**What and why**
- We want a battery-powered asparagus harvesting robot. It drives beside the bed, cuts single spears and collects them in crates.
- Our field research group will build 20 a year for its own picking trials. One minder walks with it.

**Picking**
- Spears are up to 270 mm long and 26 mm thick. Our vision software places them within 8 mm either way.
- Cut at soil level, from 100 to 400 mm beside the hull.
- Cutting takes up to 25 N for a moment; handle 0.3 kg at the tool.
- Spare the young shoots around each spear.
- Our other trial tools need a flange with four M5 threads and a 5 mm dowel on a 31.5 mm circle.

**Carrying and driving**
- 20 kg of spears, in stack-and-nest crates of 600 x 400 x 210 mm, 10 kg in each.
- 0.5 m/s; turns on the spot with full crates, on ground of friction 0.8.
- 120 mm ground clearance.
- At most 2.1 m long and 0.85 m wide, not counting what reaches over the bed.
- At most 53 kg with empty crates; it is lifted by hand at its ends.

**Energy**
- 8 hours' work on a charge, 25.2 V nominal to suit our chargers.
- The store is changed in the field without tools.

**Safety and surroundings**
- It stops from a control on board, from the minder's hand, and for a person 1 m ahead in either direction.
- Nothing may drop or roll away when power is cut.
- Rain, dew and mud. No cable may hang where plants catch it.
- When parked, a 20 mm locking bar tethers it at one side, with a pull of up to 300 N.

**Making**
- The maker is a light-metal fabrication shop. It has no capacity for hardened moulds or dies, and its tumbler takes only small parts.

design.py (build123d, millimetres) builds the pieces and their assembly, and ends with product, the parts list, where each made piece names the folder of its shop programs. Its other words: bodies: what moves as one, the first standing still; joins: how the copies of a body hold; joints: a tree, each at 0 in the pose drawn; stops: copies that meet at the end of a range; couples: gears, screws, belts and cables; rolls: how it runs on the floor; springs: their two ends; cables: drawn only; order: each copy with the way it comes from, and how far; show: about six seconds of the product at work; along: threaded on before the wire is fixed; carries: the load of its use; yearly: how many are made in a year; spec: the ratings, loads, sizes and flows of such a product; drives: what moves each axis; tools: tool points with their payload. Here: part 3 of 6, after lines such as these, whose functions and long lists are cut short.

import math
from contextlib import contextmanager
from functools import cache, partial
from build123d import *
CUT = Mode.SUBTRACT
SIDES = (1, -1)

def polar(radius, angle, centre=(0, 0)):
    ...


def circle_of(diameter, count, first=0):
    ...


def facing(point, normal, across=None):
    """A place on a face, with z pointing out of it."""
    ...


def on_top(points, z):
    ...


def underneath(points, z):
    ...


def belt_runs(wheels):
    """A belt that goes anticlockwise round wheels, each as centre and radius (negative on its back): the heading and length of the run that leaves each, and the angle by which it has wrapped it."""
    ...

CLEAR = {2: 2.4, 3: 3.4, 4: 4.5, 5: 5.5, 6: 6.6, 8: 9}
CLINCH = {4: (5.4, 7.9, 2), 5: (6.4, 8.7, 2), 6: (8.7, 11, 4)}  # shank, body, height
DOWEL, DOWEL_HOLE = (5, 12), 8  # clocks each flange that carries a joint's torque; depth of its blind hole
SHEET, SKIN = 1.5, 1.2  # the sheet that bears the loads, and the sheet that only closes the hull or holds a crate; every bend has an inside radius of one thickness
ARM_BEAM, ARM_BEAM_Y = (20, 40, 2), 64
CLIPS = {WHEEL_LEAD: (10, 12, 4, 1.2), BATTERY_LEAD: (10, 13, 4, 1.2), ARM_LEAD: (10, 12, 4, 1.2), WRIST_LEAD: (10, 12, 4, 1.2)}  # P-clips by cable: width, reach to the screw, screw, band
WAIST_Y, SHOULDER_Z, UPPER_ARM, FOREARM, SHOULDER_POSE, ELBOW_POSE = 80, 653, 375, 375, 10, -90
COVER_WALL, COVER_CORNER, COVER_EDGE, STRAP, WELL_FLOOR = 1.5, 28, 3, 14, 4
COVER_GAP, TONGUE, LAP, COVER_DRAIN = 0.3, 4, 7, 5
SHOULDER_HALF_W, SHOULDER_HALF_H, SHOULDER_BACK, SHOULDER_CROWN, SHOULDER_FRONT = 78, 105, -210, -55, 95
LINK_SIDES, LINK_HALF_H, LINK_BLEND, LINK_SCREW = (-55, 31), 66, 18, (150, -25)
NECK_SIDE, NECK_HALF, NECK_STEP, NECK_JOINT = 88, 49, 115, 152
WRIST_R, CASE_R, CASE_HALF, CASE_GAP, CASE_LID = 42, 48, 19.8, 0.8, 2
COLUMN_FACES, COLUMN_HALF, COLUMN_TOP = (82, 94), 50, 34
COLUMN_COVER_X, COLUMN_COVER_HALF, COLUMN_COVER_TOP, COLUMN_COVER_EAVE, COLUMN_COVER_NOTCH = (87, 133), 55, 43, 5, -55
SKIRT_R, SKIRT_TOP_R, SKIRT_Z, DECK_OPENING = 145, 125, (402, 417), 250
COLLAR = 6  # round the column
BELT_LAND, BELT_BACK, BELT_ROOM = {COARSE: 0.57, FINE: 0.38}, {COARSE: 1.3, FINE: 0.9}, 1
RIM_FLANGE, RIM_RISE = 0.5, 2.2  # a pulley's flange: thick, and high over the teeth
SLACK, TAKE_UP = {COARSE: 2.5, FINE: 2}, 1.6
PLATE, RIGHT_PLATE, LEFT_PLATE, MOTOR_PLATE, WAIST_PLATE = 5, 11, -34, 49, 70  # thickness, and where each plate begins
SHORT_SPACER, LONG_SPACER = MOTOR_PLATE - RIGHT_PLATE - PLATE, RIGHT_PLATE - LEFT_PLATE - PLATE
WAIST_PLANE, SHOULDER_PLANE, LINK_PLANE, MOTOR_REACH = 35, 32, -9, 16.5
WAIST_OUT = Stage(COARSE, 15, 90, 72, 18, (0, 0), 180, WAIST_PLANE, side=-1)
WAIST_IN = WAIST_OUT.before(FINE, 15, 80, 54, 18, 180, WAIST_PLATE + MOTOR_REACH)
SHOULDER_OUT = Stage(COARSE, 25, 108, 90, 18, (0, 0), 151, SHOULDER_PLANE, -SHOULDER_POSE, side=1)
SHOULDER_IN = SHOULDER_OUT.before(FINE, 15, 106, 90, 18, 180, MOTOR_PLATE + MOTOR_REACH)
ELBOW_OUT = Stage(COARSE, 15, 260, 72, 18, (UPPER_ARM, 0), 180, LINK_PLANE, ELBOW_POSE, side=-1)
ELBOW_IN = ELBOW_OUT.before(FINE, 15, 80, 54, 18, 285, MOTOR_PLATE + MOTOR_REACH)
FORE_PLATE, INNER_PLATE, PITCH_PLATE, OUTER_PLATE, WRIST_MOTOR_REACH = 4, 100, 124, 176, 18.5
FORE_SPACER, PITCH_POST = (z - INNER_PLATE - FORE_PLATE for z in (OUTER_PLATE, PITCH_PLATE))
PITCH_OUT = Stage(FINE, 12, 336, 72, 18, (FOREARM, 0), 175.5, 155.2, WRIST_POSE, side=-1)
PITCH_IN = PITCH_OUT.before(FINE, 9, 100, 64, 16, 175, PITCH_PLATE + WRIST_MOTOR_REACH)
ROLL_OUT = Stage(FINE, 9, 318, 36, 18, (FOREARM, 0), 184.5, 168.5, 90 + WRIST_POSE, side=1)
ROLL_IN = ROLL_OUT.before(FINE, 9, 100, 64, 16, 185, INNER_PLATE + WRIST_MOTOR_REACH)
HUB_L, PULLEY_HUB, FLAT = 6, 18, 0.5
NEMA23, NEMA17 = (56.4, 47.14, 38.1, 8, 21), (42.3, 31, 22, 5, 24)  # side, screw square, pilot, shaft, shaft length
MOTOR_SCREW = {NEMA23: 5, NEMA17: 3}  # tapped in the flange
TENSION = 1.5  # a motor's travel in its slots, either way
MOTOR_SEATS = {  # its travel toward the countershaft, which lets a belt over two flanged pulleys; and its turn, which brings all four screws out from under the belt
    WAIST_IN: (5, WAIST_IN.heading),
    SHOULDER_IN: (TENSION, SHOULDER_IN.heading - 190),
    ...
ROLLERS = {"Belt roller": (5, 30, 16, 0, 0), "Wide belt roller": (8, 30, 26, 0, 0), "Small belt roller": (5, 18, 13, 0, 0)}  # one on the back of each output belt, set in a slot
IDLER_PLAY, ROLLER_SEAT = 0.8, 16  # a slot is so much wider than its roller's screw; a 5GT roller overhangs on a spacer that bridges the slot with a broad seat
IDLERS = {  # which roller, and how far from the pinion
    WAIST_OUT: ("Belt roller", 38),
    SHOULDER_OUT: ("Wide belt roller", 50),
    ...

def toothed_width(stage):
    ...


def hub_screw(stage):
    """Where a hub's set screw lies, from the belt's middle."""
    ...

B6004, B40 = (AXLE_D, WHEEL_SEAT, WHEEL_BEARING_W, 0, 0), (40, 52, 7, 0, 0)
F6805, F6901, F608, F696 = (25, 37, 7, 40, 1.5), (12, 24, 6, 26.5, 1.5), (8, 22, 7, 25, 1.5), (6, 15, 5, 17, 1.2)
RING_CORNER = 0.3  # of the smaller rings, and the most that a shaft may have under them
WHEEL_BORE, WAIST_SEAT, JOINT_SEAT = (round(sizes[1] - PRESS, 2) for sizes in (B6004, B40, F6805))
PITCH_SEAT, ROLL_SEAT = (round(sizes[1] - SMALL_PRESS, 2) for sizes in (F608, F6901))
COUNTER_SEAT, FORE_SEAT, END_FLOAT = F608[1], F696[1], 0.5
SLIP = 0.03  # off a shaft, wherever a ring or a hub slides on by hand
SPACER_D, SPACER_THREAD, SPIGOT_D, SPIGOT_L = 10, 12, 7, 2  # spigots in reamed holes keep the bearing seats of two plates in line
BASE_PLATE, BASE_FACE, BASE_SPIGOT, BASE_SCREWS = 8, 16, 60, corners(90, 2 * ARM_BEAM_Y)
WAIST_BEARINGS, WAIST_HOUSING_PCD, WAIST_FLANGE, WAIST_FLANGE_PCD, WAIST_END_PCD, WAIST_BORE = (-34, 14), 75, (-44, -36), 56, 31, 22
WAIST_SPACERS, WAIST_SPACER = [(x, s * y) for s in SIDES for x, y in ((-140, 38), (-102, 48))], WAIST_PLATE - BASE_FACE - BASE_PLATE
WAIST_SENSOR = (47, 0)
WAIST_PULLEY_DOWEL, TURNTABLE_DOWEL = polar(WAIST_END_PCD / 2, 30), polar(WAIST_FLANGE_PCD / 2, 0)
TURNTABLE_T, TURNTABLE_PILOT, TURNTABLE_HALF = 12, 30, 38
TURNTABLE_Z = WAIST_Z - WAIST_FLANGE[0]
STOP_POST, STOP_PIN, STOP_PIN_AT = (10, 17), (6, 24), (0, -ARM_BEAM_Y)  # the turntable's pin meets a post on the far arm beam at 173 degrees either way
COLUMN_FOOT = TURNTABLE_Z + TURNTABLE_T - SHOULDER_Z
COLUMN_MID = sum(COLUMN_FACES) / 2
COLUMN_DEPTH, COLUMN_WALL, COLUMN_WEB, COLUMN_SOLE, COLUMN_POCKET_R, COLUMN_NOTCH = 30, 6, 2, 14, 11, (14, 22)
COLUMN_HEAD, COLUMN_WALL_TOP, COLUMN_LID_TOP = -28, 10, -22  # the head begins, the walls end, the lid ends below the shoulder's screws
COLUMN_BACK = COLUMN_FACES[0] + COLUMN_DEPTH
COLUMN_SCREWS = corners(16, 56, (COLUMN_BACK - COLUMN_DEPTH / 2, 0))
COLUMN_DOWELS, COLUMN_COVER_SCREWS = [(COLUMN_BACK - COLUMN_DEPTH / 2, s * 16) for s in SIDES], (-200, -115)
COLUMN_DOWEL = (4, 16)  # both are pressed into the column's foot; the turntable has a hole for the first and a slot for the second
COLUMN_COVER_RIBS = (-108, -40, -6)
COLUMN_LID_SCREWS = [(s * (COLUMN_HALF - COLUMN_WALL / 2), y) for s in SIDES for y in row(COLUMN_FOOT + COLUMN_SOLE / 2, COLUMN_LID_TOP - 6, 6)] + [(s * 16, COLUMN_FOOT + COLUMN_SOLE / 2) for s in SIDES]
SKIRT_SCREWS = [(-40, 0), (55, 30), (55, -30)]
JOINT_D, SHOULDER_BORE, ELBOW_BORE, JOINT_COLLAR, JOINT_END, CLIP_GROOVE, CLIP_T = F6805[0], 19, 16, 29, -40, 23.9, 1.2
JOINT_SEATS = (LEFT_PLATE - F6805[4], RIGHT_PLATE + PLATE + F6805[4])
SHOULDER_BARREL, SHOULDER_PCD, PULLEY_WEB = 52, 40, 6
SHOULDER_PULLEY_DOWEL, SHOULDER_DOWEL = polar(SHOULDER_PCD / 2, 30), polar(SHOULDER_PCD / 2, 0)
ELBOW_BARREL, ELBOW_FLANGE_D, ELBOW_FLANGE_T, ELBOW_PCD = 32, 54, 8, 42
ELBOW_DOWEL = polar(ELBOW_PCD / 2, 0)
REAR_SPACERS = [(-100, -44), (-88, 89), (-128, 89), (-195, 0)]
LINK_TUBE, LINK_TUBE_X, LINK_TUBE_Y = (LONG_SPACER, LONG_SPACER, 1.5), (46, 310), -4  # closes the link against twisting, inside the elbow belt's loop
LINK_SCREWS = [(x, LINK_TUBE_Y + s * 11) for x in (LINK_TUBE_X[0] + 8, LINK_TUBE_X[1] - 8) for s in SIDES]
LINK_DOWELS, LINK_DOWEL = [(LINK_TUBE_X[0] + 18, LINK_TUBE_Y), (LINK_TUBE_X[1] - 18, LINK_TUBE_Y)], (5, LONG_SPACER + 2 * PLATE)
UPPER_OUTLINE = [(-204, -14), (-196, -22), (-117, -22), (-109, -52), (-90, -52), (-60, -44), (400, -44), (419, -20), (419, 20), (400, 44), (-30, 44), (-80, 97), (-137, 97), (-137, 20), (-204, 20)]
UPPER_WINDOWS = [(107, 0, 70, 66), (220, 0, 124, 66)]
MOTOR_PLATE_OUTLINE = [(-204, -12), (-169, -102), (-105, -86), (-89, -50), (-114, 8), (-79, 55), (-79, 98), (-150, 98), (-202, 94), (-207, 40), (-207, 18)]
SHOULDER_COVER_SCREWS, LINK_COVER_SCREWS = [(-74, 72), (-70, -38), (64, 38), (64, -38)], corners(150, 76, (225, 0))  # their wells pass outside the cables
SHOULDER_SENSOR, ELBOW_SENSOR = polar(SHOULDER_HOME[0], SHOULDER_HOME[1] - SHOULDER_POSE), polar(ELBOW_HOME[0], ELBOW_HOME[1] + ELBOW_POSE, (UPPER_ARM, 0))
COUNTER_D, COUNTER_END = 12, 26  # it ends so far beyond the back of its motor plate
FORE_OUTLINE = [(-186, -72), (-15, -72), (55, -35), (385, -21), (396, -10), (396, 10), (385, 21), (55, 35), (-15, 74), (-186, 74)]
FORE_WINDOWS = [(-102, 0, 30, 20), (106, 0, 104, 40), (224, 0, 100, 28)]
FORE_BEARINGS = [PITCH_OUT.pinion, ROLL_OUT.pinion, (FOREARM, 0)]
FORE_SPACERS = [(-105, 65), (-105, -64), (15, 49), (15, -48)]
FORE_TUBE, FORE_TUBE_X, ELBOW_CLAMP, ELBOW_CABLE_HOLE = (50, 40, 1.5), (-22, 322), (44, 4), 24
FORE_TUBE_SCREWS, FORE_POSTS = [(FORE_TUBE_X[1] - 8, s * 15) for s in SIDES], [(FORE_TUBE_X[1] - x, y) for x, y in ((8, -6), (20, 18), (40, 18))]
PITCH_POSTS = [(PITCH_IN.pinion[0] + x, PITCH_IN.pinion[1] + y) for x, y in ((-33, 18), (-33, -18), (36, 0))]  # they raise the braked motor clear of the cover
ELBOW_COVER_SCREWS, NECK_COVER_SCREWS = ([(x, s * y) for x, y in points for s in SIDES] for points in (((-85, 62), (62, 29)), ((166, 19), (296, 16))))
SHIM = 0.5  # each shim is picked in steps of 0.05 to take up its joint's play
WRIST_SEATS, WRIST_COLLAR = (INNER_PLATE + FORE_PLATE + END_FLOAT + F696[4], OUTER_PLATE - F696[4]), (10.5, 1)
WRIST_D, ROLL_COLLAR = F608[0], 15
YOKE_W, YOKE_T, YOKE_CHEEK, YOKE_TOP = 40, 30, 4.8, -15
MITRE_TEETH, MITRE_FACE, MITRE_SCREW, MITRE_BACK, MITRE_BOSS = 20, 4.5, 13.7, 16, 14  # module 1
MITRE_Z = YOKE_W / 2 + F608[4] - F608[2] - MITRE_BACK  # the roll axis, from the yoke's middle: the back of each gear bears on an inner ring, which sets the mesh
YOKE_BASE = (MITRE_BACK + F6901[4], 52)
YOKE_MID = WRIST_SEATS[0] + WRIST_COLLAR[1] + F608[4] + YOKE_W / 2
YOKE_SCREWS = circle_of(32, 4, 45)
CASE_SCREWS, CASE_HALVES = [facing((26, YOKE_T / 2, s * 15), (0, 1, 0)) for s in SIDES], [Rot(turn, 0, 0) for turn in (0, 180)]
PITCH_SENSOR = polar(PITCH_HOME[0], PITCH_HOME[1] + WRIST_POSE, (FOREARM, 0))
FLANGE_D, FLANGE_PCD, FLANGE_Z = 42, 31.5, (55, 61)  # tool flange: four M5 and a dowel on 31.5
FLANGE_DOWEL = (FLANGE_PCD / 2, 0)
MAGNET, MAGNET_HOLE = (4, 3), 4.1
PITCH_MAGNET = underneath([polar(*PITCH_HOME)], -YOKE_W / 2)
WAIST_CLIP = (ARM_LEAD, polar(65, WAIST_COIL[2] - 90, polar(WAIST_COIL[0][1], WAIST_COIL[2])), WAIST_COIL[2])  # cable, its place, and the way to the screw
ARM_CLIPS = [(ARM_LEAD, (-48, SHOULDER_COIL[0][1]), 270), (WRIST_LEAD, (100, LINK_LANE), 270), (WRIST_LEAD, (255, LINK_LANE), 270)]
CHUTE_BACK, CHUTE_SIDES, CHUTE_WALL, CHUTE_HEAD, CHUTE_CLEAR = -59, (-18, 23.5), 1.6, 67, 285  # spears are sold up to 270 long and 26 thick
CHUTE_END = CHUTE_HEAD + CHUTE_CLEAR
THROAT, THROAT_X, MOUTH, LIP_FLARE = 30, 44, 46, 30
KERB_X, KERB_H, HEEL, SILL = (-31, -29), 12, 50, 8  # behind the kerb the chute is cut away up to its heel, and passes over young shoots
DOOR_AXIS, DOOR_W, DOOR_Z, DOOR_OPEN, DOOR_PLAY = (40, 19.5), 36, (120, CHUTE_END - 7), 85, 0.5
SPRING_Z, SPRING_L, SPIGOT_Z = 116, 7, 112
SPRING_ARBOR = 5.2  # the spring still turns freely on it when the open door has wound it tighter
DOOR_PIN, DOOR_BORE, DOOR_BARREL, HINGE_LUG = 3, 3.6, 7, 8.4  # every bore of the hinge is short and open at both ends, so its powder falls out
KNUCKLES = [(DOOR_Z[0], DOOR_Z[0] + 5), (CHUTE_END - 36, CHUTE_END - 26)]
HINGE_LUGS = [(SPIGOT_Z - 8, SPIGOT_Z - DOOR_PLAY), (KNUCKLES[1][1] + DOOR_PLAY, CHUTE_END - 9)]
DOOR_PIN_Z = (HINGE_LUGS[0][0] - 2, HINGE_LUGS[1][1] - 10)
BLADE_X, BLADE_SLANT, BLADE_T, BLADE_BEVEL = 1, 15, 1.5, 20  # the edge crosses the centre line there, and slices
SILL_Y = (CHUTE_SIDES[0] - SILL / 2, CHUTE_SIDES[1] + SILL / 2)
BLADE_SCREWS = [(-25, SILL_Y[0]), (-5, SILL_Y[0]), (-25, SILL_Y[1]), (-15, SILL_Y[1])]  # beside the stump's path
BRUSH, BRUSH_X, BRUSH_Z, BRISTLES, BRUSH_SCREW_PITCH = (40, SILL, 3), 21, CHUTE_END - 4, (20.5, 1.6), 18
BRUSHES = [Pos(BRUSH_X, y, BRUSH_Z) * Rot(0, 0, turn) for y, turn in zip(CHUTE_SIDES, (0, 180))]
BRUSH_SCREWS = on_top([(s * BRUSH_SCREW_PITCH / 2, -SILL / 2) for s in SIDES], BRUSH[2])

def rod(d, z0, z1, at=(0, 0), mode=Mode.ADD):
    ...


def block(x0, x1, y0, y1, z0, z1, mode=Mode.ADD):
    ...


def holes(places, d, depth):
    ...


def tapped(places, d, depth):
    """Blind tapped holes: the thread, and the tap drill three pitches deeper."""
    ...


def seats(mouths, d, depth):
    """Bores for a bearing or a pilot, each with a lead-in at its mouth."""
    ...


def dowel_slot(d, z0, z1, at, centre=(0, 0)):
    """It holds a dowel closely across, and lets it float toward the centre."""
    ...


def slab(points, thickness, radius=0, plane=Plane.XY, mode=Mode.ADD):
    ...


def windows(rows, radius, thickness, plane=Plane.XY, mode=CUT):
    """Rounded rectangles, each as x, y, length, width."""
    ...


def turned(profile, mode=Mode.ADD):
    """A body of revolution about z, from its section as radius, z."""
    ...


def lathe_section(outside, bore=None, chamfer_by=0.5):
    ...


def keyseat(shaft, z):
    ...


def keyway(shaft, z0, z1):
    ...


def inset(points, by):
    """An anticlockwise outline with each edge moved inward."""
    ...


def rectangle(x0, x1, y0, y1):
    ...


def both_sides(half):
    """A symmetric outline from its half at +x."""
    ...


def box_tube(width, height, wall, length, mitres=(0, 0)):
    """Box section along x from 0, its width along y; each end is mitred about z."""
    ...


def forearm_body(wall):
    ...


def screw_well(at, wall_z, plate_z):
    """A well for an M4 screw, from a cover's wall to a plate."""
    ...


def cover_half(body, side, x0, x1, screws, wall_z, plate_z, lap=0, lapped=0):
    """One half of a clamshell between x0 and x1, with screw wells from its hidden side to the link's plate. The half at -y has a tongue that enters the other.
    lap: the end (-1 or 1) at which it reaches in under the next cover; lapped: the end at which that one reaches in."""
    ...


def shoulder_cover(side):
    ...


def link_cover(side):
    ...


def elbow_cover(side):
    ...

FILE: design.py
def neck_cover(side):
    with BuildPart() as cover:
        add(cover_half(forearm_body, side, NECK_JOINT + COVER_GAP, 2 * FOREARM, NECK_COVER_SCREWS, NECK_SIDE, INNER_PLATE, lap=-1))
        rod(2 * (CASE_R + CASE_GAP), YOKE_MID - CASE_HALF - CASE_GAP, YOKE_MID + CASE_HALF + CASE_GAP, (FOREARM, 0), CUT)  # the wrist's drum fills this slot at every angle
    return cover.part


def make_top_shoulder_cover():
    return shoulder_cover(1)


def make_bottom_shoulder_cover():
    return shoulder_cover(-1)


def make_top_link_cover():
    return link_cover(1)


def make_bottom_link_cover():
    return link_cover(-1)


def make_outer_elbow_cover():
    return elbow_cover(1)


def make_inner_elbow_cover():
    return elbow_cover(-1)


def make_outer_neck_cover():
    return neck_cover(1)


def make_inner_neck_cover():
    return neck_cover(-1)


COLUMN_OUTLINE = both_sides([(COLUMN_HALF, COLUMN_FOOT), (COLUMN_HALF, COLUMN_TOP - 10), (COLUMN_HALF - 10, COLUMN_TOP)])


def column_body(wall):
    (x0, x1), half, foot = COLUMN_COVER_X, COLUMN_COVER_HALF - wall, SKIRT_Z[1] - SHOULDER_Z
    profile = inset([(foot - 5, x0 - 10), (COLUMN_COVER_TOP, x0 - 10), (COLUMN_COVER_TOP, x0 + 5), (COLUMN_COVER_EAVE, x1), (foot - 5, x1)], wall)
    with BuildPart() as body:
        slab(profile, 2 * half, plane=Plane.YZ.offset(-half))
        outer = [e for e in body.edges() if e.center().Z > x0 + 6 and e.center().Y > foot]
        fillet([e for e in outer if abs(e.center().X) > 1 or e.center().Z > x1 - 3], 16 - wall)
    return body.part


@cache
def make_far_column_cover():
    x0, foot = COLUMN_COVER_X[0], SKIRT_Z[1] - SHOULDER_Z
    with BuildPart() as lip:  # closes the cover against the column's edges
        slab(rectangle(0, COLUMN_COVER_HALF, foot + COLLAR + 0.3, COLUMN_COVER_TOP), 2 * COVER_WALL, plane=Plane.XY.offset(x0 + 5))
        add(column_body(0.5), mode=Mode.INTERSECT)
        slab(inset(COLUMN_OUTLINE, -0.3), COLUMN_BACK, mode=CUT)
    with BuildPart() as ribs:  # a rail along the column's edge, and ribs against a knock
        for y in COLUMN_COVER_RIBS:
            block(0, COLUMN_COVER_HALF, y, y + COVER_WALL, x0 + 5, COLUMN_COVER_X[1])
        block(0, COLUMN_HALF + COVER_GAP, foot, 0, 0, COLUMN_BACK + SHEET + COVER_GAP, CUT)
        block(COLUMN_HALF + COVER_GAP, COLUMN_COVER_HALF, COLUMN_COVER_SCREWS[1], COLUMN_COVER_RIBS[-1], x0 + 5, x0 + 18)
        add(column_body(0.5), mode=Mode.INTERSECT)
    with BuildPart() as cover:
        add(column_body(0))
        add(column_body(COVER_WALL), mode=CUT)
        add(lip.part)
        add(ribs.part)
        slab([(foot, x0 + 5), (COLUMN_COVER_NOTCH - 8, x0 + 5), (COLUMN_COVER_NOTCH, x0), (100, x0), (100, 200), (foot, 200)], 100, plane=Plane.YZ.offset(0.3), mode=Mode.INTERSECT)
        for y in COLUMN_COVER_SCREWS:
            block(COLUMN_HALF, COLUMN_COVER_HALF, y - 8, y + 8, COLUMN_FACES[0] + 1, x0 + 10)
            holes([facing((COLUMN_COVER_HALF, y, COLUMN_MID), (1, 0, 0))], CLEAR[4], 6)
    return cover.part


def make_near_column_cover():
    with BuildPart() as cover:
        add(make_far_column_cover())
        mirror(about=Plane.YZ, mode=Mode.REPLACE)
    return cover.part


def make_turntable_cover():
    (z0, z1), w, seat = SKIRT_Z, COVER_WALL, TURNTABLE_Z + TURNTABLE_T
    with BuildPart() as cover:
        turned([(0, z1), (SKIRT_TOP_R, z1), (SKIRT_R, z0 + 6), (SKIRT_R, z0), (SKIRT_R - w, z0), (SKIRT_R - w, z0 + 4.6), (SKIRT_TOP_R - 0.4, z1 - w), (0, z1 - w)])
        x0, x1, half = COLUMN_FACES[0] - 0.5, COLUMN_BACK + SHEET + 2.2, COLUMN_HALF + 0.5  # it passes over the lid's screws
        block(x0 - w, x1 + w, -half - w, half + w, z1 - 2 * w, z1 + COLLAR)
        block(x0, x1, -half, half, z0, z1 + COLLAR, CUT)
        for at in SKIRT_SCREWS:
            screw_well(at, z1, seat)
    return cover.part


# ================================================================ waist and column
def clip_screw(d, at, heading):
    return polar(CLIPS[d][1], heading, at)


def motor_screws(stage, nema):
    return [polar(nema[1] / math.sqrt(2), MOTOR_SEATS[stage][1] + angle, stage.pinion) for angle in range(45, 360, 90)]


def motor_slots(stage, nema, thickness):
    """Slots for a motor's pilot and screws, along its belt."""
    inward = MOTOR_SEATS[stage][0]
    with BuildSketch() as slots:
        for points, width in (([stage.pinion], nema[2] + 0.4), (motor_screws(stage, nema), CLEAR[MOTOR_SCREW[nema]])):
            with Locations(*[polar((TENSION - inward) / 2, stage.heading, p) for p in points]):
                SlotCenterToCenter(TENSION + inward, width, rotation=stage.heading)
    extrude(slots.sketch, amount=thickness, mode=CUT)


def belt_wheels(stage, taken):
    """What a belt goes round, with the big pulley at the origin and the small one along +x; the roller is pushed in until it has taken up that length."""
    big, small = (pitch_radius(stage.pitch, teeth) for teeth in (stage.big, stage.small))
    pulleys = [((0, 0), big), ((stage.centres, 0), small)]
    if not stage.side:
        return pulleys
    (name, along), out = IDLERS[stage], stage.side * math.degrees(math.acos((big - small) / stage.centres))
    r, depth, step = BELT_BACK[stage.pitch] + ROLLERS[name][1] / 2 + 0.03, 0, 1
    while step > 1e-7:
        wheels = list(pulleys)
        wheels.insert(2 if stage.side > 0 else 1, (polar(small + r - depth - step, out, polar(along, out + stage.side * 90, pulleys[1][0])), -r))
        path = sum(length + radius * wrap for (_, radius), (_, length, wrap) in zip(wheels, belt_runs(wheels)))
        depth, step = (depth + step, step) if path < stage.teeth * stage.pitch - stage.slack + taken else (depth, step / 2)
    return wheels


def idler_place(stage, taken):
    """Where a belt's roller stands on its link when it has taken up that length."""
    x, y = next(centre for centre, radius in belt_wheels(stage, taken) if radius < 0)
    return polar(y, stage.heading + 90, polar(x, stage.heading, stage.at))


def idler_slot(stage, thickness):
    (x0, y0), (x1, y1) = (idler_place(stage, taken) for taken in (0.001, stage.slack + TAKE_UP))
    with BuildSketch() as slot:
        with Locations(((x0 + x1) / 2, (y0 + y1) / 2)):
            SlotCenterToCenter(math.hypot(x1 - x0, y1 - y0), ROLLERS[IDLERS[stage][0]][0] + IDLER_PLAY, rotation=math.degrees(math.atan2(y1 - y0, x1 - x0)))
    extrude(slot.sketch, amount=thickness, mode=CUT)


def make_base_plate():
    y = ARM_BEAM_Y + ARM_BEAM[0] / 2
    with BuildPart() as plate:
        slab([(-148, -44), (-56, -y), (56, -y), (62, 0), (56, y), (-56, y), (-148, 44)], BASE_PLATE, 8)
        windows([(*WAIST_IN.pinion, 72, 61)], 4, BASE_PLATE)  # the motor stands in this notch
        windows([(0, s * 56, 60, 18) for s in SIDES] + [(-62, 0, 40, 46)], 8, BASE_PLATE)
        idler_slot(WAIST_OUT, BASE_PLATE)
        seats(underneath([(0, 0)], 0), BASE_SPIGOT, BASE_PLATE)
        seats(on_top([WAIST_OUT.pinion], BASE_PLATE), COUNTER_SEAT, BASE_PLATE)
        holes(on_top(BASE_SCREWS, BASE_PLATE), 6, BASE_PLATE)
        holes(on_top(circle_of(WAIST_HOUSING_PCD, 4, 45) + [WAIST_SENSOR], BASE_PLATE), 5, BASE_PLATE)
        holes(on_top(WAIST_SPACERS, BASE_PLATE), SPIGOT_D, BASE_PLATE)
    return plate.part


def make_waist_motor_plate():
    with BuildPart() as plate:
        slab([(-198, -30), (-144, -45), (-96, -57), (-76, -36), (-76, 36), (-96, 57), (-144, 45), (-198, 30)], PLATE, 6)
        rod(4, 0, PLATE, clip_screw(*WAIST_CLIP), CUT)
        motor_slots(WAIST_IN, NEMA23, PLATE)
        seats(underneath([WAIST_OUT.pinion], 0), COUNTER_SEAT, PLATE)
        holes(on_top(WAIST_SPACERS, PLATE), SPIGOT_D, PLATE)
    return plate.part


WAIST_FOOT = WAIST_BEARINGS[1] + B40[2]
WAIST_HOUSING_OUTSIDE = [(60, WAIST_BEARINGS[0], BASE_FACE - 6), (86, BASE_FACE - 6, BASE_FACE), (BASE_SPIGOT - 0.05, BASE_FACE, WAIST_FOOT)]

WAIST_HOUSING_BORE = [(WAIST_SEAT, WAIST_BEARINGS[0], WAIST_BEARINGS[0] + B40[2]), (49, WAIST_BEARINGS[0] + B40[2], WAIST_BEARINGS[1]), (WAIST_SEAT, WAIST_BEARINGS[1], WAIST_FOOT)]


def make_waist_housing():
    with BuildPart() as housing:
        turned(lathe_section(WAIST_HOUSING_OUTSIDE, WAIST_HOUSING_BORE, 0.3))
        holes(on_top(circle_of(WAIST_HOUSING_PCD, 4, 45), BASE_FACE), CLEAR[5], 6)
    return housing.part


WAIST_END = WAIST_PLANE - toothed_width(WAIST_OUT) / 2
WAIST_SHAFT_OUTSIDE = [(TURNTABLE_PILOT - 0.05, WAIST_FLANGE[0] - 4, WAIST_FLANGE[0]), (68, *WAIST_FLANGE), (43.5, WAIST_FLANGE[1], WAIST_BEARINGS[0]), (B40[0], WAIST_BEARINGS[0], WAIST_END)]
WAIST_SHAFT_BORE = [(WAIST_BORE, WAIST_FLANGE[0] - 4, WAIST_END)]


def make_waist_shaft():
    with BuildPart() as shaft:
        turned(lathe_section(WAIST_SHAFT_OUTSIDE, WAIST_SHAFT_BORE))
        holes(underneath(circle_of(WAIST_FLANGE_PCD, 4, 45), WAIST_FLANGE[0]), 6, WAIST_FLANGE[1] - WAIST_FLANGE[0])
        holes(underneath([TURNTABLE_DOWEL], WAIST_FLANGE[0]), DOWEL[0], WAIST_FLANGE[1] - WAIST_FLANGE[0])
        tapped(on_top(circle_of(WAIST_END_PCD, 6), WAIST_END), 4, 12)
        holes(on_top([WAIST_PULLEY_DOWEL], WAIST_END), DOWEL[0], DOWEL_HOLE)
    return shaft.part


def make_turntable():
    x, y = COLUMN_BACK + 1, TURNTABLE_HALF
    with BuildPart() as table:
        slab([(-47, -7), (-24, -29), (-10, -35), *((s * 7, STOP_PIN_AT[1] - 7) for s in (-1, 1)), (10, -y), (x, -y), (x, y), (-10, y), (-47, 7)], TURNTABLE_T, 4)
        seats(underneath([(0, 0)], 0), TURNTABLE_PILOT, TURNTABLE_T)
        holes(on_top(circle_of(WAIST_FLANGE_PCD, 4, 45) + COLUMN_SCREWS, TURNTABLE_T), CLEAR[6], TURNTABLE_T)
        holes(on_top(SKIRT_SCREWS, TURNTABLE_T), 4, TURNTABLE_T)
        holes(on_top(COLUMN_DOWELS[:1], TURNTABLE_T), COLUMN_DOWEL[0], TURNTABLE_T)
        dowel_slot(COLUMN_DOWEL[0], 0, TURNTABLE_T, COLUMN_DOWELS[1], COLUMN_DOWELS[0])
        holes(on_top([TURNTABLE_DOWEL], TURNTABLE_T), DOWEL[0], TURNTABLE_T)
        holes(on_top([STOP_PIN_AT], TURNTABLE_T), STOP_PIN[0], TURNTABLE_T)
    return table.part


COLUMN_FOOT_SCREWS, COLUMN_FOOT_DOWELS = ([facing((y, COLUMN_FOOT, x - COLUMN_FACES[0]), (0, -1, 0)) for x, y in points] for points in (COLUMN_SCREWS, COLUMN_DOWELS))
COLUMN_EDGE_SCREWS = [facing((s * COLUMN_HALF, y, COLUMN_MID - COLUMN_FACES[0]), (s, 0, 0)) for s in SIDES for y in COLUMN_COVER_SCREWS]
COLUMN_POCKET = (0, (COLUMN_FOOT + COLUMN_SOLE + COLUMN_HEAD) / 2, 2 * (COLUMN_HALF - COLUMN_WALL), COLUMN_HEAD - COLUMN_FOOT - COLUMN_SOLE)
COLUMN_LID_THREAD = 8


def make_column():
    t, inside = COLUMN_FACES[1] - COLUMN_FACES[0], COLUMN_HALF - COLUMN_WALL
    with BuildPart() as column:
        slab(COLUMN_OUTLINE, COLUMN_DEPTH)
        block(-COLUMN_HALF, COLUMN_HALF, COLUMN_WALL_TOP, COLUMN_TOP, t, COLUMN_DEPTH, CUT)
        block(-inside, inside, COLUMN_HEAD - COLUMN_POCKET_R, COLUMN_TOP, t, COLUMN_DEPTH, CUT)
        windows([COLUMN_POCKET], COLUMN_POCKET_R, COLUMN_DEPTH, Plane.XY.offset(COLUMN_WEB))
        with BuildSketch() as notch:  # cable way
            with Locations((0, COLUMN_FOOT)):
                SlotOverall(2 * COLUMN_NOTCH[1], COLUMN_NOTCH[0], rotation=90)
        extrude(notch.sketch, amount=COLUMN_DEPTH, mode=CUT)
        seats(underneath([(0, 0)], 0), JOINT_D, t)
        holes(on_top(circle_of(SHOULDER_PCD, 4, 45), t), CLEAR[6], t)
        rod(DOWEL[0], 0, t, SHOULDER_DOWEL, CUT)
        tapped(on_top(COLUMN_LID_SCREWS, COLUMN_DEPTH), 3, COLUMN_LID_THREAD)
        holes(COLUMN_FOOT_SCREWS, 6, COLUMN_SOLE)
        holes(COLUMN_FOOT_DOWELS, COLUMN_DOWEL[0], 10)
        holes(COLUMN_EDGE_SCREWS, 4, COLUMN_WALL)
    return column.part


def make_column_lid():
    with BuildPart() as lid:
        slab(rectangle(-COLUMN_HALF, COLUMN_HALF, COLUMN_FOOT + 0.5, COLUMN_LID_TOP), SHEET, 2)
        holes(on_top(COLUMN_LID_SCREWS, SHEET), CLEAR[3], SHEET)
    return lid.part


# ================================================================ upper arm
def upper_plate(spacer_hole):
    slab(UPPER_OUTLINE, PLATE, 6)
    windows(UPPER_WINDOWS, 10, PLATE)
    holes(on_top(REAR_SPACERS, PLATE), spacer_hole, PLATE)
    holes(on_top(LINK_SCREWS, PLATE), CLEAR[5], PLATE)
    holes(on_top(LINK_DOWELS, PLATE), LINK_DOWEL[0], PLATE)


def make_right_arm_plate():
    with BuildPart() as plate:
        upper_plate(SPIGOT_D)
        windows([(-54, -4, 38, 44), (-126, 2, 22, 26)], 10, PLATE)
        idler_slot(SHOULDER_OUT, PLATE)
        seats(on_top([(0, 0), (UPPER_ARM, 0)], PLATE), JOINT_SEAT, PLATE)
        seats(on_top([SHOULDER_OUT.pinion], PLATE), COUNTER_SEAT, PLATE)
        rod(F608[3] + 1, 0, PLATE, ELBOW_OUT.pinion, CUT)  # the long countershaft passes with its bearing on
        rod(5, 0, PLATE, SHOULDER_SENSOR, CUT)
        rod(4, 0, PLATE, LINK_SCREW, CUT)
    return plate.part


def make_left_arm_plate():
    with BuildPart() as plate:
        upper_plate(CLEAR[5])
        windows([(-108, 60, 40, 34), (-76, 0, 74, 40)], 10, PLATE)
        idler_slot(ELBOW_OUT, PLATE)
        seats(underneath([(0, 0), (UPPER_ARM, 0)], 0), JOINT_SEAT, PLATE)
        seats(on_top([ELBOW_OUT.pinion], PLATE), COUNTER_SEAT, PLATE)
        rod(5, 0, PLATE, ELBOW_SENSOR, CUT)
        holes(on_top(SHOULDER_COVER_SCREWS + LINK_COVER_SCREWS + [clip_screw(*clip) for clip in ARM_CLIPS], PLATE), 4, PLATE)
    return plate.part


def make_arm_motor_plate():
    with BuildPart() as plate:
        slab(MOTOR_PLATE_OUTLINE, PLATE, 6)
        for stage in (SHOULDER_IN, ELBOW_IN):
            motor_slots(stage, NEMA23, PLATE)
            seats(underneath([stage.at], 0), COUNTER_SEAT, PLATE)
        x, y = min(motor_screws(SHOULDER_IN, NEMA23))
        block(SHOULDER_BACK, x, y - CLEAR[5] / 2, y + CLEAR[5] / 2, 0, PLATE, CUT)  # the hindmost slot opens to the edge
        holes(on_top(REAR_SPACERS, PLATE), SPIGOT_D, PLATE)
    return plate.part


LINK_TUBE_L = LINK_TUBE_X[1] - LINK_TUBE_X[0]
LINK_NUT_HOLES, LINK_DOWEL_HOLES = (on_top([(x - LINK_TUBE_X[0], y - LINK_TUBE_Y) for x, y in points], LINK_TUBE[1] / 2) for points in (LINK_SCREWS, LINK_DOWELS))


def make_link_tube():
    with BuildPart() as tube:
        add(box_tube(*LINK_TUBE, LINK_TUBE_L))
        holes(LINK_NUT_HOLES, CLINCH[5][0], LINK_TUBE[1])
        holes(LINK_DOWEL_HOLES, LINK_DOWEL[0], LINK_TUBE[1])
    return tube.part


CLIP_SEAT = (JOINT_SEATS[0] - SHIM - CLIP_T - 0.1, JOINT_SEATS[0] - SHIM)
SHOULDER_WEB = SHOULDER_PLANE + 1
PULLEY_SEAT = SHOULDER_WEB + PULLEY_WEB
# Only the bearing at the collar is pressed on; the left plate slides off with its bearings, so that the elbow belt can be changed
JOINT_JOURNAL = [(JOINT_D - SLIP, JOINT_END, JOINT_SEATS[1] - F6805[2]), (JOINT_D, JOINT_SEATS[1] - F6805[2], JOINT_SEATS[1])]
SHOULDER_SHAFT_OUTSIDE = [*JOINT_JOURNAL, (JOINT_COLLAR, JOINT_SEATS[1], PULLEY_SEAT), (SHOULDER_BARREL, PULLEY_SEAT, COLUMN_FACES[0]), (JOINT_D - 0.05, COLUMN_FACES[0], COLUMN_FACES[0] + 4)]
ELBOW_SHAFT_OUTSIDE = [*JOINT_JOURNAL, (JOINT_COLLAR, JOINT_SEATS[1], JOINT_SEATS[1] + 2), (ELBOW_BARREL, JOINT_SEATS[1] + 2, INNER_PLATE - ELBOW_FLANGE_T), (ELBOW_FLANGE_D, INNER_PLATE - ELBOW_FLANGE_T, INNER_PLATE), (JOINT_D - 0.05, INNER_PLATE, INNER_PLATE + FORE_PLATE)]


def through_bore(outside, bore):
    return [(bore, outside[0][1], outside[-1][2])]


def joint_shaft(outside, bore):
    turned(lathe_section(outside, through_bore(outside, bore)))
    turned(rectangle(CLIP_GROOVE / 2, JOINT_D, *CLIP_SEAT), CUT)  # DIN 471 groove


def make_shoulder_shaft():
    with BuildPart() as shaft:
        joint_shaft(SHOULDER_SHAFT_OUTSIDE, SHOULDER_BORE)
        tapped(underneath(circle_of(SHOULDER_PCD, 4), PULLEY_SEAT), 5, 12)
        tapped(on_top(circle_of(SHOULDER_PCD, 4, 45), COLUMN_FACES[0]), 6, 15)
        holes(underneath([SHOULDER_PULLEY_DOWEL], PULLEY_SEAT) + on_top([SHOULDER_DOWEL], COLUMN_FACES[0]), DOWEL[0], DOWEL_HOLE)
    return shaft.part


def make_elbow_shaft():
    with BuildPart() as shaft:
        joint_shaft(ELBOW_SHAFT_OUTSIDE, ELBOW_BORE)
        keyseat(JOINT_D, LINK_PLANE)
        holes(on_top(circle_of(ELBOW_PCD, 4, 45), INNER_PLATE), 5, ELBOW_FLANGE_T)
        holes(on_top([ELBOW_DOWEL], INNER_PLATE), DOWEL[0], ELBOW_FLANGE_T)
    return shaft.part


def countershaft(face, plate, output, first):
    """Outline and key seats (diameter, middle) of a main countershaft between a plate's face and its motor plate."""
    d, _, width, _, flange_w = F608
    start, top = face + END_FLOAT + flange_w, plate - flange_w
    return [(d, start - width, start), (COUNTER_D - SLIP, start, top), (d, top, top + width), (d - SLIP, top + width, plate + COUNTER_END)], [(COUNTER_D, output.plane), (d, first.plane)]


def wrist_journals(middle):
    return [(F696[0], WRIST_SEATS[0] - F696[2], WRIST_SEATS[0]), *middle, (F696[0], WRIST_SEATS[1], WRIST_SEATS[1] + F696[2])]


WRIST_STOP, ROLL_STOP = WRIST_SEATS[0] + WRIST_COLLAR[1], YOKE_BASE[1] + F6901[4]
SHAFTS = {
    "waist": countershaft(BASE_FACE + BASE_PLATE, WAIST_PLATE, WAIST_OUT, WAIST_IN),
    "short": countershaft(RIGHT_PLATE + PLATE, MOTOR_PLATE, SHOULDER_OUT, SHOULDER_IN),
    "long": countershaft(LEFT_PLATE + PLATE, MOTOR_PLATE, ELBOW_OUT, ELBOW_IN),
    "forearm": (wrist_journals([(WRIST_D - SLIP, *WRIST_SEATS)]), [(WRIST_D, stage.plane + s * hub_screw(stage)) for stage, s in ((ROLL_IN, 1), (PITCH_IN, 1), (ROLL_OUT, 1), (PITCH_OUT, -1))]),
    "wrist": (wrist_journals([(WRIST_COLLAR[0], WRIST_SEATS[0], WRIST_STOP), (WRIST_D, WRIST_STOP, WRIST_STOP + F608[2]), (WRIST_D - SLIP, WRIST_STOP + F608[2], WRIST_SEATS[1])]), [(WRIST_D, YOKE_MID + MITRE_Z + MITRE_SCREW - 1), (WRIST_D, ROLL_OUT.plane)]),
    "roll": ([(WRIST_D - SLIP, MITRE_BACK - 8, MITRE_BACK + 0.5), (F6901[0] - SLIP, MITRE_BACK + 0.5, ROLL_STOP - F6901[2]), (F6901[0], ROLL_STOP - F6901[2], ROLL_STOP), (ROLL_COLLAR, ROLL_STOP, FLANGE_Z[0]), (FLANGE_D, *FLANGE_Z)],
             [(WRIST_D, MITRE_SCREW - 1)]),
}
FLAT_L = 6
ROLL_FILLETS = [(F6901[0] / 2, ROLL_STOP), (ROLL_COLLAR / 2, FLANGE_Z[0])]  # the two shoulders that bear the tool's moment, as radius, z


def flatted_shaft(kind):
    outside, flats = SHAFTS[kind]
    with BuildPart() as shaft:
        turned(lathe_section(outside, chamfer_by=0.3))
        for d, z in flats:
            block(d / 2 - FLAT, d, -d, d, z - FLAT_L / 2, z + FLAT_L / 2, CUT)
    return shaft.part


def keyed_shaft(kind):
    outside, keys = SHAFTS[kind]
    with BuildPart() as shaft:
        turned(lathe_section(outside, chamfer_by=0.3))
        for d, z in keys:
            keyseat(d, z)
    return shaft.part


def make_waist_countershaft():
    return keyed_shaft("waist")


def make_short_countershaft():
    return keyed_shaft("short")


def make_long_countershaft():
    return keyed_shaft("long")


def make_forearm_countershaft():
    return flatted_shaft("forearm")


def make_wrist_shaft():
    return flatted_shaft("wrist")


def make_roll_shaft():
    with BuildPart() as shaft:
        add(flatted_shaft("roll"))
        fillet([e for e in shaft.edges().filter_by(GeomType.CIRCLE) if any(math.dist((e.radius, e.arc_center.Z), corner) < 0.01 for corner in ROLL_FILLETS)], RING_CORNER)
        holes(on_top(circle_of(FLANGE_PCD, 4, 45), FLANGE_Z[1]), 5, FLANGE_Z[1] - FLANGE_Z[0])
        holes(on_top([FLANGE_DOWEL], FLANGE_Z[1]), DOWEL[0], FLANGE_Z[1] - FLANGE_Z[0])
    return shaft.part


def spigoted(length):
    return [(SPIGOT_D - SLIP, -SPIGOT_L, 0), (SPACER_D, 0, length), (SPIGOT_D - SLIP, length, length + SPIGOT_L)]


SPACERS = {"arm": [(SPACER_D, 0, LONG_SPACER)], "waist": spigoted(WAIST_SPACER), "forearm": spigoted(FORE_SPACER), "motor": spigoted(SHORT_SPACER)}
SPACER_BORE = 5.3
ROLLER_SPACERS = {  # name, bore, outside
    "Belt roller": ("Roller spacer", SPACER_BORE, ROLLER_SEAT),
    "Wide belt roller": ("Wide roller spacer", 8.4, ROLLER_SEAT),
    "Small belt roller": ("Roller spacer", SPACER_BORE, SPACER_D),
}


def tapped_spacer(kind):
    outside = SPACERS[kind]
    with BuildPart() as spacer:
        turned(lathe_section(outside, chamfer_by=0.3))
        tapped(on_top([(0, 0)], outside[-1][2]) + underneath([(0, 0)], outside[0][1]), 5, SPACER_THREAD)
    return spacer.part


def make_arm_spacer():
    return tapped_spacer("arm")


def make_waist_spacer():
    return tapped_spacer("waist")


def make_forearm_spacer():
    return tapped_spacer("forearm")


def make_motor_spacer():
    with BuildPart() as spacer:
        turned(lathe_section(SPACERS["motor"], chamfer_by=0.3))
        rod(SPACER_BORE, -SPIGOT_L, SHORT_SPACER + SPIGOT_L, mode=CUT)
    return spacer.part


# ================================================================ forearm, wrist and tool
def fore_plate(openings):
    slab(FORE_OUTLINE, FORE_PLATE, 8)
    windows(openings, 8, FORE_PLATE)
    holes(on_top(FORE_SPACERS, FORE_PLATE), SPIGOT_D, FORE_PLATE)


def make_inner_forearm_plate():
    with BuildPart() as plate:
        fore_plate(FORE_WINDOWS + [(-160, -2, 36, 24), (-58, 0, 38, 32)])
        motor_slots(ROLL_IN, NEMA17, FORE_PLATE)
        windows([(*PITCH_IN.pinion, 52, 46)], 4, FORE_PLATE)  # the pitch motor hangs through it
        seats(on_top(FORE_BEARINGS, FORE_PLATE), FORE_SEAT, FORE_PLATE)
        seats(underneath([(0, 0)], 0), JOINT_D, FORE_PLATE)
        rod(5, 0, FORE_PLATE, PITCH_SENSOR, CUT)
        rod(DOWEL[0], 0, FORE_PLATE, ELBOW_DOWEL, CUT)
        holes(on_top(circle_of(ELBOW_PCD, 4, 45) + PITCH_POSTS + FORE_TUBE_SCREWS, FORE_PLATE), CLEAR[5], FORE_PLATE)
        holes(on_top(ELBOW_COVER_SCREWS + NECK_COVER_SCREWS, FORE_PLATE), 4, FORE_PLATE)
    return plate.part


def make_pitch_motor_plate():
    x0, y0 = PITCH_IN.pinion
    with BuildPart() as plate:
        slab([(x0 + x, y0 + y) for x, y in ((-40, -25), (22, -25), (43, -6), (43, 6), (22, 25), (-40, 25))], FORE_PLATE, 5)
        motor_slots(PITCH_IN, NEMA17, FORE_PLATE)
        holes(on_top(PITCH_POSTS, FORE_PLATE), CLEAR[5], FORE_PLATE)
    return plate.part


def make_outer_forearm_plate():
    with BuildPart() as plate:
        fore_plate(FORE_WINDOWS[1:] + [(2, 0, 84, 52), (-94, 0, 32, 84)])
        holes(on_top(FORE_POSTS, FORE_PLATE), CLEAR[5], FORE_PLATE)
        for stage in (PITCH_OUT, ROLL_OUT):
            idler_slot(stage, FORE_PLATE)
        block(-200, -120, -100, 100, 0, FORE_PLATE, CUT)
        seats(underneath(FORE_BEARINGS, 0), FORE_SEAT, FORE_PLATE)
    return plate.part


def in_fore_tube(points, wall):
    """Mouths on the tube's top (1) or bottom (-1) wall."""
    return (on_top if wall > 0 else underneath)([(x - FORE_TUBE_X[0], y) for x, y in points], wall * FORE_TUBE[1] / 2)


FORE_TUBE_L = FORE_TUBE_X[1] - FORE_TUBE_X[0]
FORE_TUBE_HOLES = {  # by diameter: nuts; the elbow's screws and the tips of the cover's; the way for their key; the cable
    CLINCH[5][0]: in_fore_tube(FORE_TUBE_SCREWS, -1) + in_fore_tube(FORE_POSTS, 1),
    CLEAR[5]: in_fore_tube(circle_of(ELBOW_PCD, 4, 45) + NECK_COVER_SCREWS, -1),
    10: in_fore_tube(circle_of(ELBOW_PCD, 4, 45), 1),
    ELBOW_CABLE_HOLE: in_fore_tube([(0, 0)], -1),
}


def make_forearm_tube():
    with BuildPart() as tube:
        add(box_tube(*FORE_TUBE, FORE_TUBE_L))
        for d, mouths in FORE_TUBE_HOLES.items():
            holes(mouths, d, FORE_TUBE[2])
    return tube.part


def make_elbow_clamp_plate():
    side, t = ELBOW_CLAMP
    with BuildPart() as plate:
        windows([(0, 0, side, side)], 4, t, mode=Mode.ADD)
        rod(ELBOW_CABLE_HOLE, 0, t, mode=CUT)
        holes(on_top(circle_of(ELBOW_PCD, 4, 45), t), CLEAR[5], t)
    return plate.part


CASE_THREAD = 8


def make_wrist_yoke():
    inside = YOKE_W / 2 - YOKE_CHEEK
    with BuildPart() as yoke:
        block(YOKE_TOP, YOKE_BASE[1], -YOKE_T / 2, YOKE_T / 2, -YOKE_W / 2, YOKE_W / 2)
        block(YOKE_TOP, YOKE_BASE[0], -YOKE_T / 2, YOKE_T / 2, -inside, inside, CUT)
        seats([Pos(0, 0, YOKE_W / 2)], PITCH_SEAT, YOKE_W)
        holes(on_top(YOKE_SCREWS, YOKE_W / 2), 3, YOKE_CHEEK)
        seats([facing((YOKE_BASE[1], 0, MITRE_Z), (1, 0, 0))], ROLL_SEAT, YOKE_BASE[1] - YOKE_BASE[0])
        tapped([turn * at for turn in CASE_HALVES for at in CASE_SCREWS], 3, CASE_THREAD)
        holes(PITCH_MAGNET, MAGNET_HOLE, YOKE_CHEEK)
    return yoke.part


def make_gear_case():
    """Two of them, bedded in sealant, shut the mitre gears in with their food-grade grease, and make the wrist a drum."""
    w, lid, ring = COVER_WALL, YOKE_T / 2 + CASE_LID, WRIST_R - 3
    half = [(0, w / 2), (CASE_R - w, w / 2), (CASE_R - w, CASE_HALF - w), (ring, CASE_HALF - w), (ring, CASE_HALF), (CASE_R, CASE_HALF)]
    with BuildPart() as case:
        turned(half + [(r, -z) for r, z in half[::-1]])
        block(YOKE_TOP - CASE_LID, CASE_R, 0, lid, -CASE_HALF, CASE_HALF)
        with Locations(*CASE_SCREWS):
            Cylinder(4.7, CASE_R, align=(Align.CENTER, Align.CENTER, Align.MIN))
        rod(2 * CASE_R, -CASE_HALF, CASE_HALF, mode=Mode.INTERSECT)
        block(-CASE_R, CASE_R, -CASE_R, 0.1, -YOKE_W, YOKE_W, CUT)
        block(YOKE_TOP - 0.1, CASE_R, 0, YOKE_T / 2, -YOKE_W, YOKE_W, CUT)
        holes([at * Pos(0, 0, CASE_LID + CASE_R) for at in CASE_SCREWS], 6.4, CASE_R)
        holes([at * Pos(0, 0, CASE_LID) for at in CASE_SCREWS], CLEAR[3], CASE_LID)
    return case.part


def lip_section(side):
    """One of the chute's lips: from the throat to the mouth, and back on its outside."""
    w, flare = CHUTE_WALL, math.radians(LIP_FLARE)
    tip = (THROAT_X + (MOUTH - THROAT) / 2 / math.tan(flare), side * MOUTH / 2)
    return [(THROAT_X, side * THROAT / 2), tip, polar(w, side * (90 + LIP_FLARE), tip), (THROAT_X + w, side * (THROAT / 2 + w * math.tan(flare) + w / math.cos(flare)))]


def make_chute():
    (y0, y1), (x, y), w = CHUTE_SIDES, DOOR_AXIS, CHUTE_WALL
    back, front, head, seat = CHUTE_BACK - w, THROAT_X + w, FLANGE_Z[1], (BRUSH_X - BRUSH[0] / 2 - 0.3, BRUSH_X + BRUSH[0] / 2 + 0.3)
    room = [(x + 1, -THROAT / 2), (x + 1, y0), (CHUTE_BACK, y0), (CHUTE_BACK, y1), (THROAT_X, y1)]  # the door shuts against its first step
    heel = [(back - 1, CHUTE_END - HEEL), (KERB_X[0], CHUTE_END - KERB_H), (KERB_X[0], CHUTE_END), (back - 1, CHUTE_END)]
    with BuildPart() as chute:
        slab(rectangle(back, front, y0 - w, y1 + w), CHUTE_HEAD - head, plane=Plane.XY.offset(head))
        slab([(back, y0 - w), (front, y0 - w), *lip_section(-1)[::-1], *room, *lip_section(1), (front, y1 + w), (back, y1 + w)], CHUTE_END - head, plane=Plane.XY.offset(head))
        fillet(chute.edges().filter_by(Axis.Z).group_by(Axis.X)[0], w)
        rod(FLANGE_D, head, CHUTE_HEAD)
        slab(heel, 2 * MOUTH, plane=Plane.XZ.offset(-MOUTH), mode=CUT)
        block(*KERB_X, y0, y1, CHUTE_END - KERB_H, CHUTE_END)
        for middle in SILL_Y:
            block(KERB_X[0], seat[1], middle - SILL / 2, middle + SILL / 2, CHUTE_END - KERB_H, CHUTE_END)
        block(*seat, y0 - SILL, y1 + SILL, BRUSH_Z, CHUTE_END, CUT)
        for z0, z1 in (*HINGE_LUGS, (DOOR_PIN_Z[0] - 3.5, DOOR_PIN_Z[0] - 0.5)):  # the pin is shut in between the last of these and a screw
            rod(HINGE_LUG, z0, z1, DOOR_AXIS)
            block(x, front, y - 3, y1, z0, z1)
        rod(DOOR_BORE, HINGE_LUGS[0][0], HINGE_LUGS[1][1], DOOR_AXIS, CUT)
        holes(on_top(BLADE_SCREWS, CHUTE_END) + [brush * at for brush in BRUSHES for at in BRUSH_SCREWS], 2.3, KERB_H)
        holes(on_top(circle_of(FLANGE_PCD, 4, 45), CHUTE_HEAD), CLEAR[5], CHUTE_HEAD - head)
        rod(DOWEL[0] + 0.2, head, CHUTE_HEAD, FLANGE_DOWEL, CUT)
    return chute.part

def make_floor_brush():
    (length, width, t), (reach, tuft) = BRUSH, BRISTLES
    with BuildPart() as brush:
        block(-length / 2, length / 2, -width, 0, 0, t)
        block(-length / 2, length / 2, 0, reach, (t - tuft) / 2, (t + tuft) / 2)  # bristles
        holes(BRUSH_SCREWS, CLEAR[3], t)
    return brush.part


SPRING_WIRE, SPRING_R, SPRING_LEG, SPRING_BITE = 0.7, 3, 15, 0.2


def make_door():
    edge = -DOOR_PIN / 2 - 1.5
    with BuildPart() as door:
        block(-1, 1, -DOOR_W, edge, *DOOR_Z)
        block(-2, 2, edge - 4, edge, KNUCKLES[0][0], KNUCKLES[1][1])  # a bead keeps the leaf straight
        rod(HINGE_LUG + 2, KNUCKLES[1][1], DOOR_Z[1], mode=CUT)
        for z0, z1 in KNUCKLES:
            rod(DOOR_BARREL, z0, z1)
            block(-2, 2, edge, 0, z0, z1)
        rod(SPRING_ARBOR, SPIGOT_Z, DOOR_Z[0])  # carries the spring
        block(-1, 1, -18, -6, SPRING_Z, DOOR_Z[0])  # the spring's leg bears here
        rod(DOOR_BORE, SPIGOT_Z, DOOR_Z[1], mode=CUT)
    return door.part


SPRING_TIPS = [(-SPRING_LEG, CHUTE_SIDES[1] - DOOR_AXIS[1] - SPRING_WIRE / 2 + SPRING_BITE, 0.7 - SPRING_L / 2), (-1 - SPRING_WIRE / 2 + SPRING_BITE, -SPRING_LEG, SPRING_L / 2 - 0.7)]


def make_door_pin():
    with BuildPart() as pin:
        rod(DOOR_PIN, 0, DOOR_PIN_Z[1] - DOOR_PIN_Z[0])
    return pin.part


def make_door_spring():
    middle = SPRING_R + 0.55 * SPRING_WIRE
    with BuildPart() as spring:
        turned(rectangle(SPRING_R, SPRING_R + SPRING_WIRE, -SPRING_L / 2, SPRING_L / 2))
        for start, tip in zip(((-0.3, middle), (-middle, -0.3)), SPRING_TIPS):
            root = (*start, tip[2])
            with BuildSketch(Plane(root, z_dir=Vector(tip) - Vector(root))):
                Circle(SPRING_WIRE / 2)
            extrude(amount=math.dist(root, tip))
    return spring.part


def blade_edge(y):
    return BLADE_X - y * math.tan(math.radians(BLADE_SLANT)), y


def blade_blank():
    y0, y1 = CHUTE_SIDES[0] - SILL, CHUTE_SIDES[1] + SILL
    with BuildPart() as blade:
        slab([(KERB_X[0], y0), blade_edge(y0), blade_edge(y1), (KERB_X[0], y1)], BLADE_T)
        fillet(blade.edges().filter_by(Axis.Z).group_by(Axis.X)[0], 2)
        holes(on_top(BLADE_SCREWS, BLADE_T), CLEAR[3], BLADE_T)
    return blade.part


def make_blade():
    run = BLADE_T / math.tan(math.radians(BLADE_BEVEL))
    across = Plane((*blade_edge(MOUTH), 0), x_dir=(*polar(1, BLADE_SLANT), 0), z_dir=(*polar(1, BLADE_SLANT - 90), 0))
    with BuildPart() as blade:
        add(blade_blank())
        slab([(0, 0), (run, 2 * BLADE_T), (-2 * run, 2 * BLADE_T)], 2 * MOUTH, plane=across, mode=CUT)
    return blade.part


# ================================================================ bought drive parts
def pitch_radius(pitch, teeth):
    return pitch * teeth / math.tau


def toothed(stage, teeth, flanges=True):
    """A pulley's rim, centred on z = 0, with a groove on +x; gives its radius and its half width over all."""
    pitch, face = stage.pitch, toothed_width(stage)
    r = pitch_radius(pitch, teeth) - BELT_LAND[pitch]
    with BuildSketch(Plane.XY.offset(-face / 2)) as rim:
        Circle(r)
        with PolarLocations(r - 0.09 * pitch, teeth):
            Circle(0.33 * pitch, mode=CUT)
    extrude(rim.sketch, amount=face)
    for s in SIDES if flanges else ():
        rod(2 * (r + RIM_RISE), s * face / 2, s * (face / 2 + RIM_FLANGE))
    return r, face / 2 + RIM_FLANGE * flanges


def set_screw_hole(d, z, reach):
    holes([facing((reach, 0, z), (1, 0, 0))], d, reach)


def make_hub_pulley(stage, teeth, bore):
    """3GT pulley with a hub and set screw; a pinion has flanges, a big one is dished."""
    with BuildPart() as pulley:
        r, half = toothed(stage, teeth, teeth == stage.small)
        rod(PULLEY_HUB, hub_screw(stage) - HUB_L / 2, -half)
        if teeth == stage.big:
            turned(rectangle(PULLEY_HUB / 2, r - 3, 3 - half, half), CUT)
        rod(bore, -20, 20, mode=CUT)
        set_screw_hole(4, hub_screw(stage), PULLEY_HUB / 2)
    return pulley.part


def make_keyed_pulley(stage, flanges):
    """A dished 3GT pulley with its hub inside; the set screw is reached through the rim."""
    with BuildPart() as pulley:
        r, half = toothed(stage, stage.big, flanges)
        turned(rectangle(PULLEY_HUB / 2 + 1, r - 3, 2.5 - half, half), CUT)
        rod(F608[0], -half, half, mode=CUT)
        keyway(F608[0], -half, half)
        set_screw_hole(4, 0, r)
    return pulley.part


def make_output_pinion(stage):
    with BuildPart() as pulley:
        r, half = toothed(stage, stage.small)
        rod(COUNTER_D, -half, half, mode=CUT)
        keyway(COUNTER_D, -half, half)
        set_screw_hole(4, 0, r)
    return pulley.part


def webbed_pulley(stage, z0, hub, flanges=True):
    """A big 5GT pulley: rim, and a pierced web from z0."""
    outside, half = toothed(stage, stage.big, flanges)
    r = outside - 4.5
    rod(2 * r, -half, half, mode=CUT)
    rod(2 * r, z0, z0 + PULLEY_WEB)
    holes(on_top(circle_of(r + hub / 2, 6, 30), z0 + PULLEY_WEB), r - hub / 2 - 5, PULLEY_WEB)
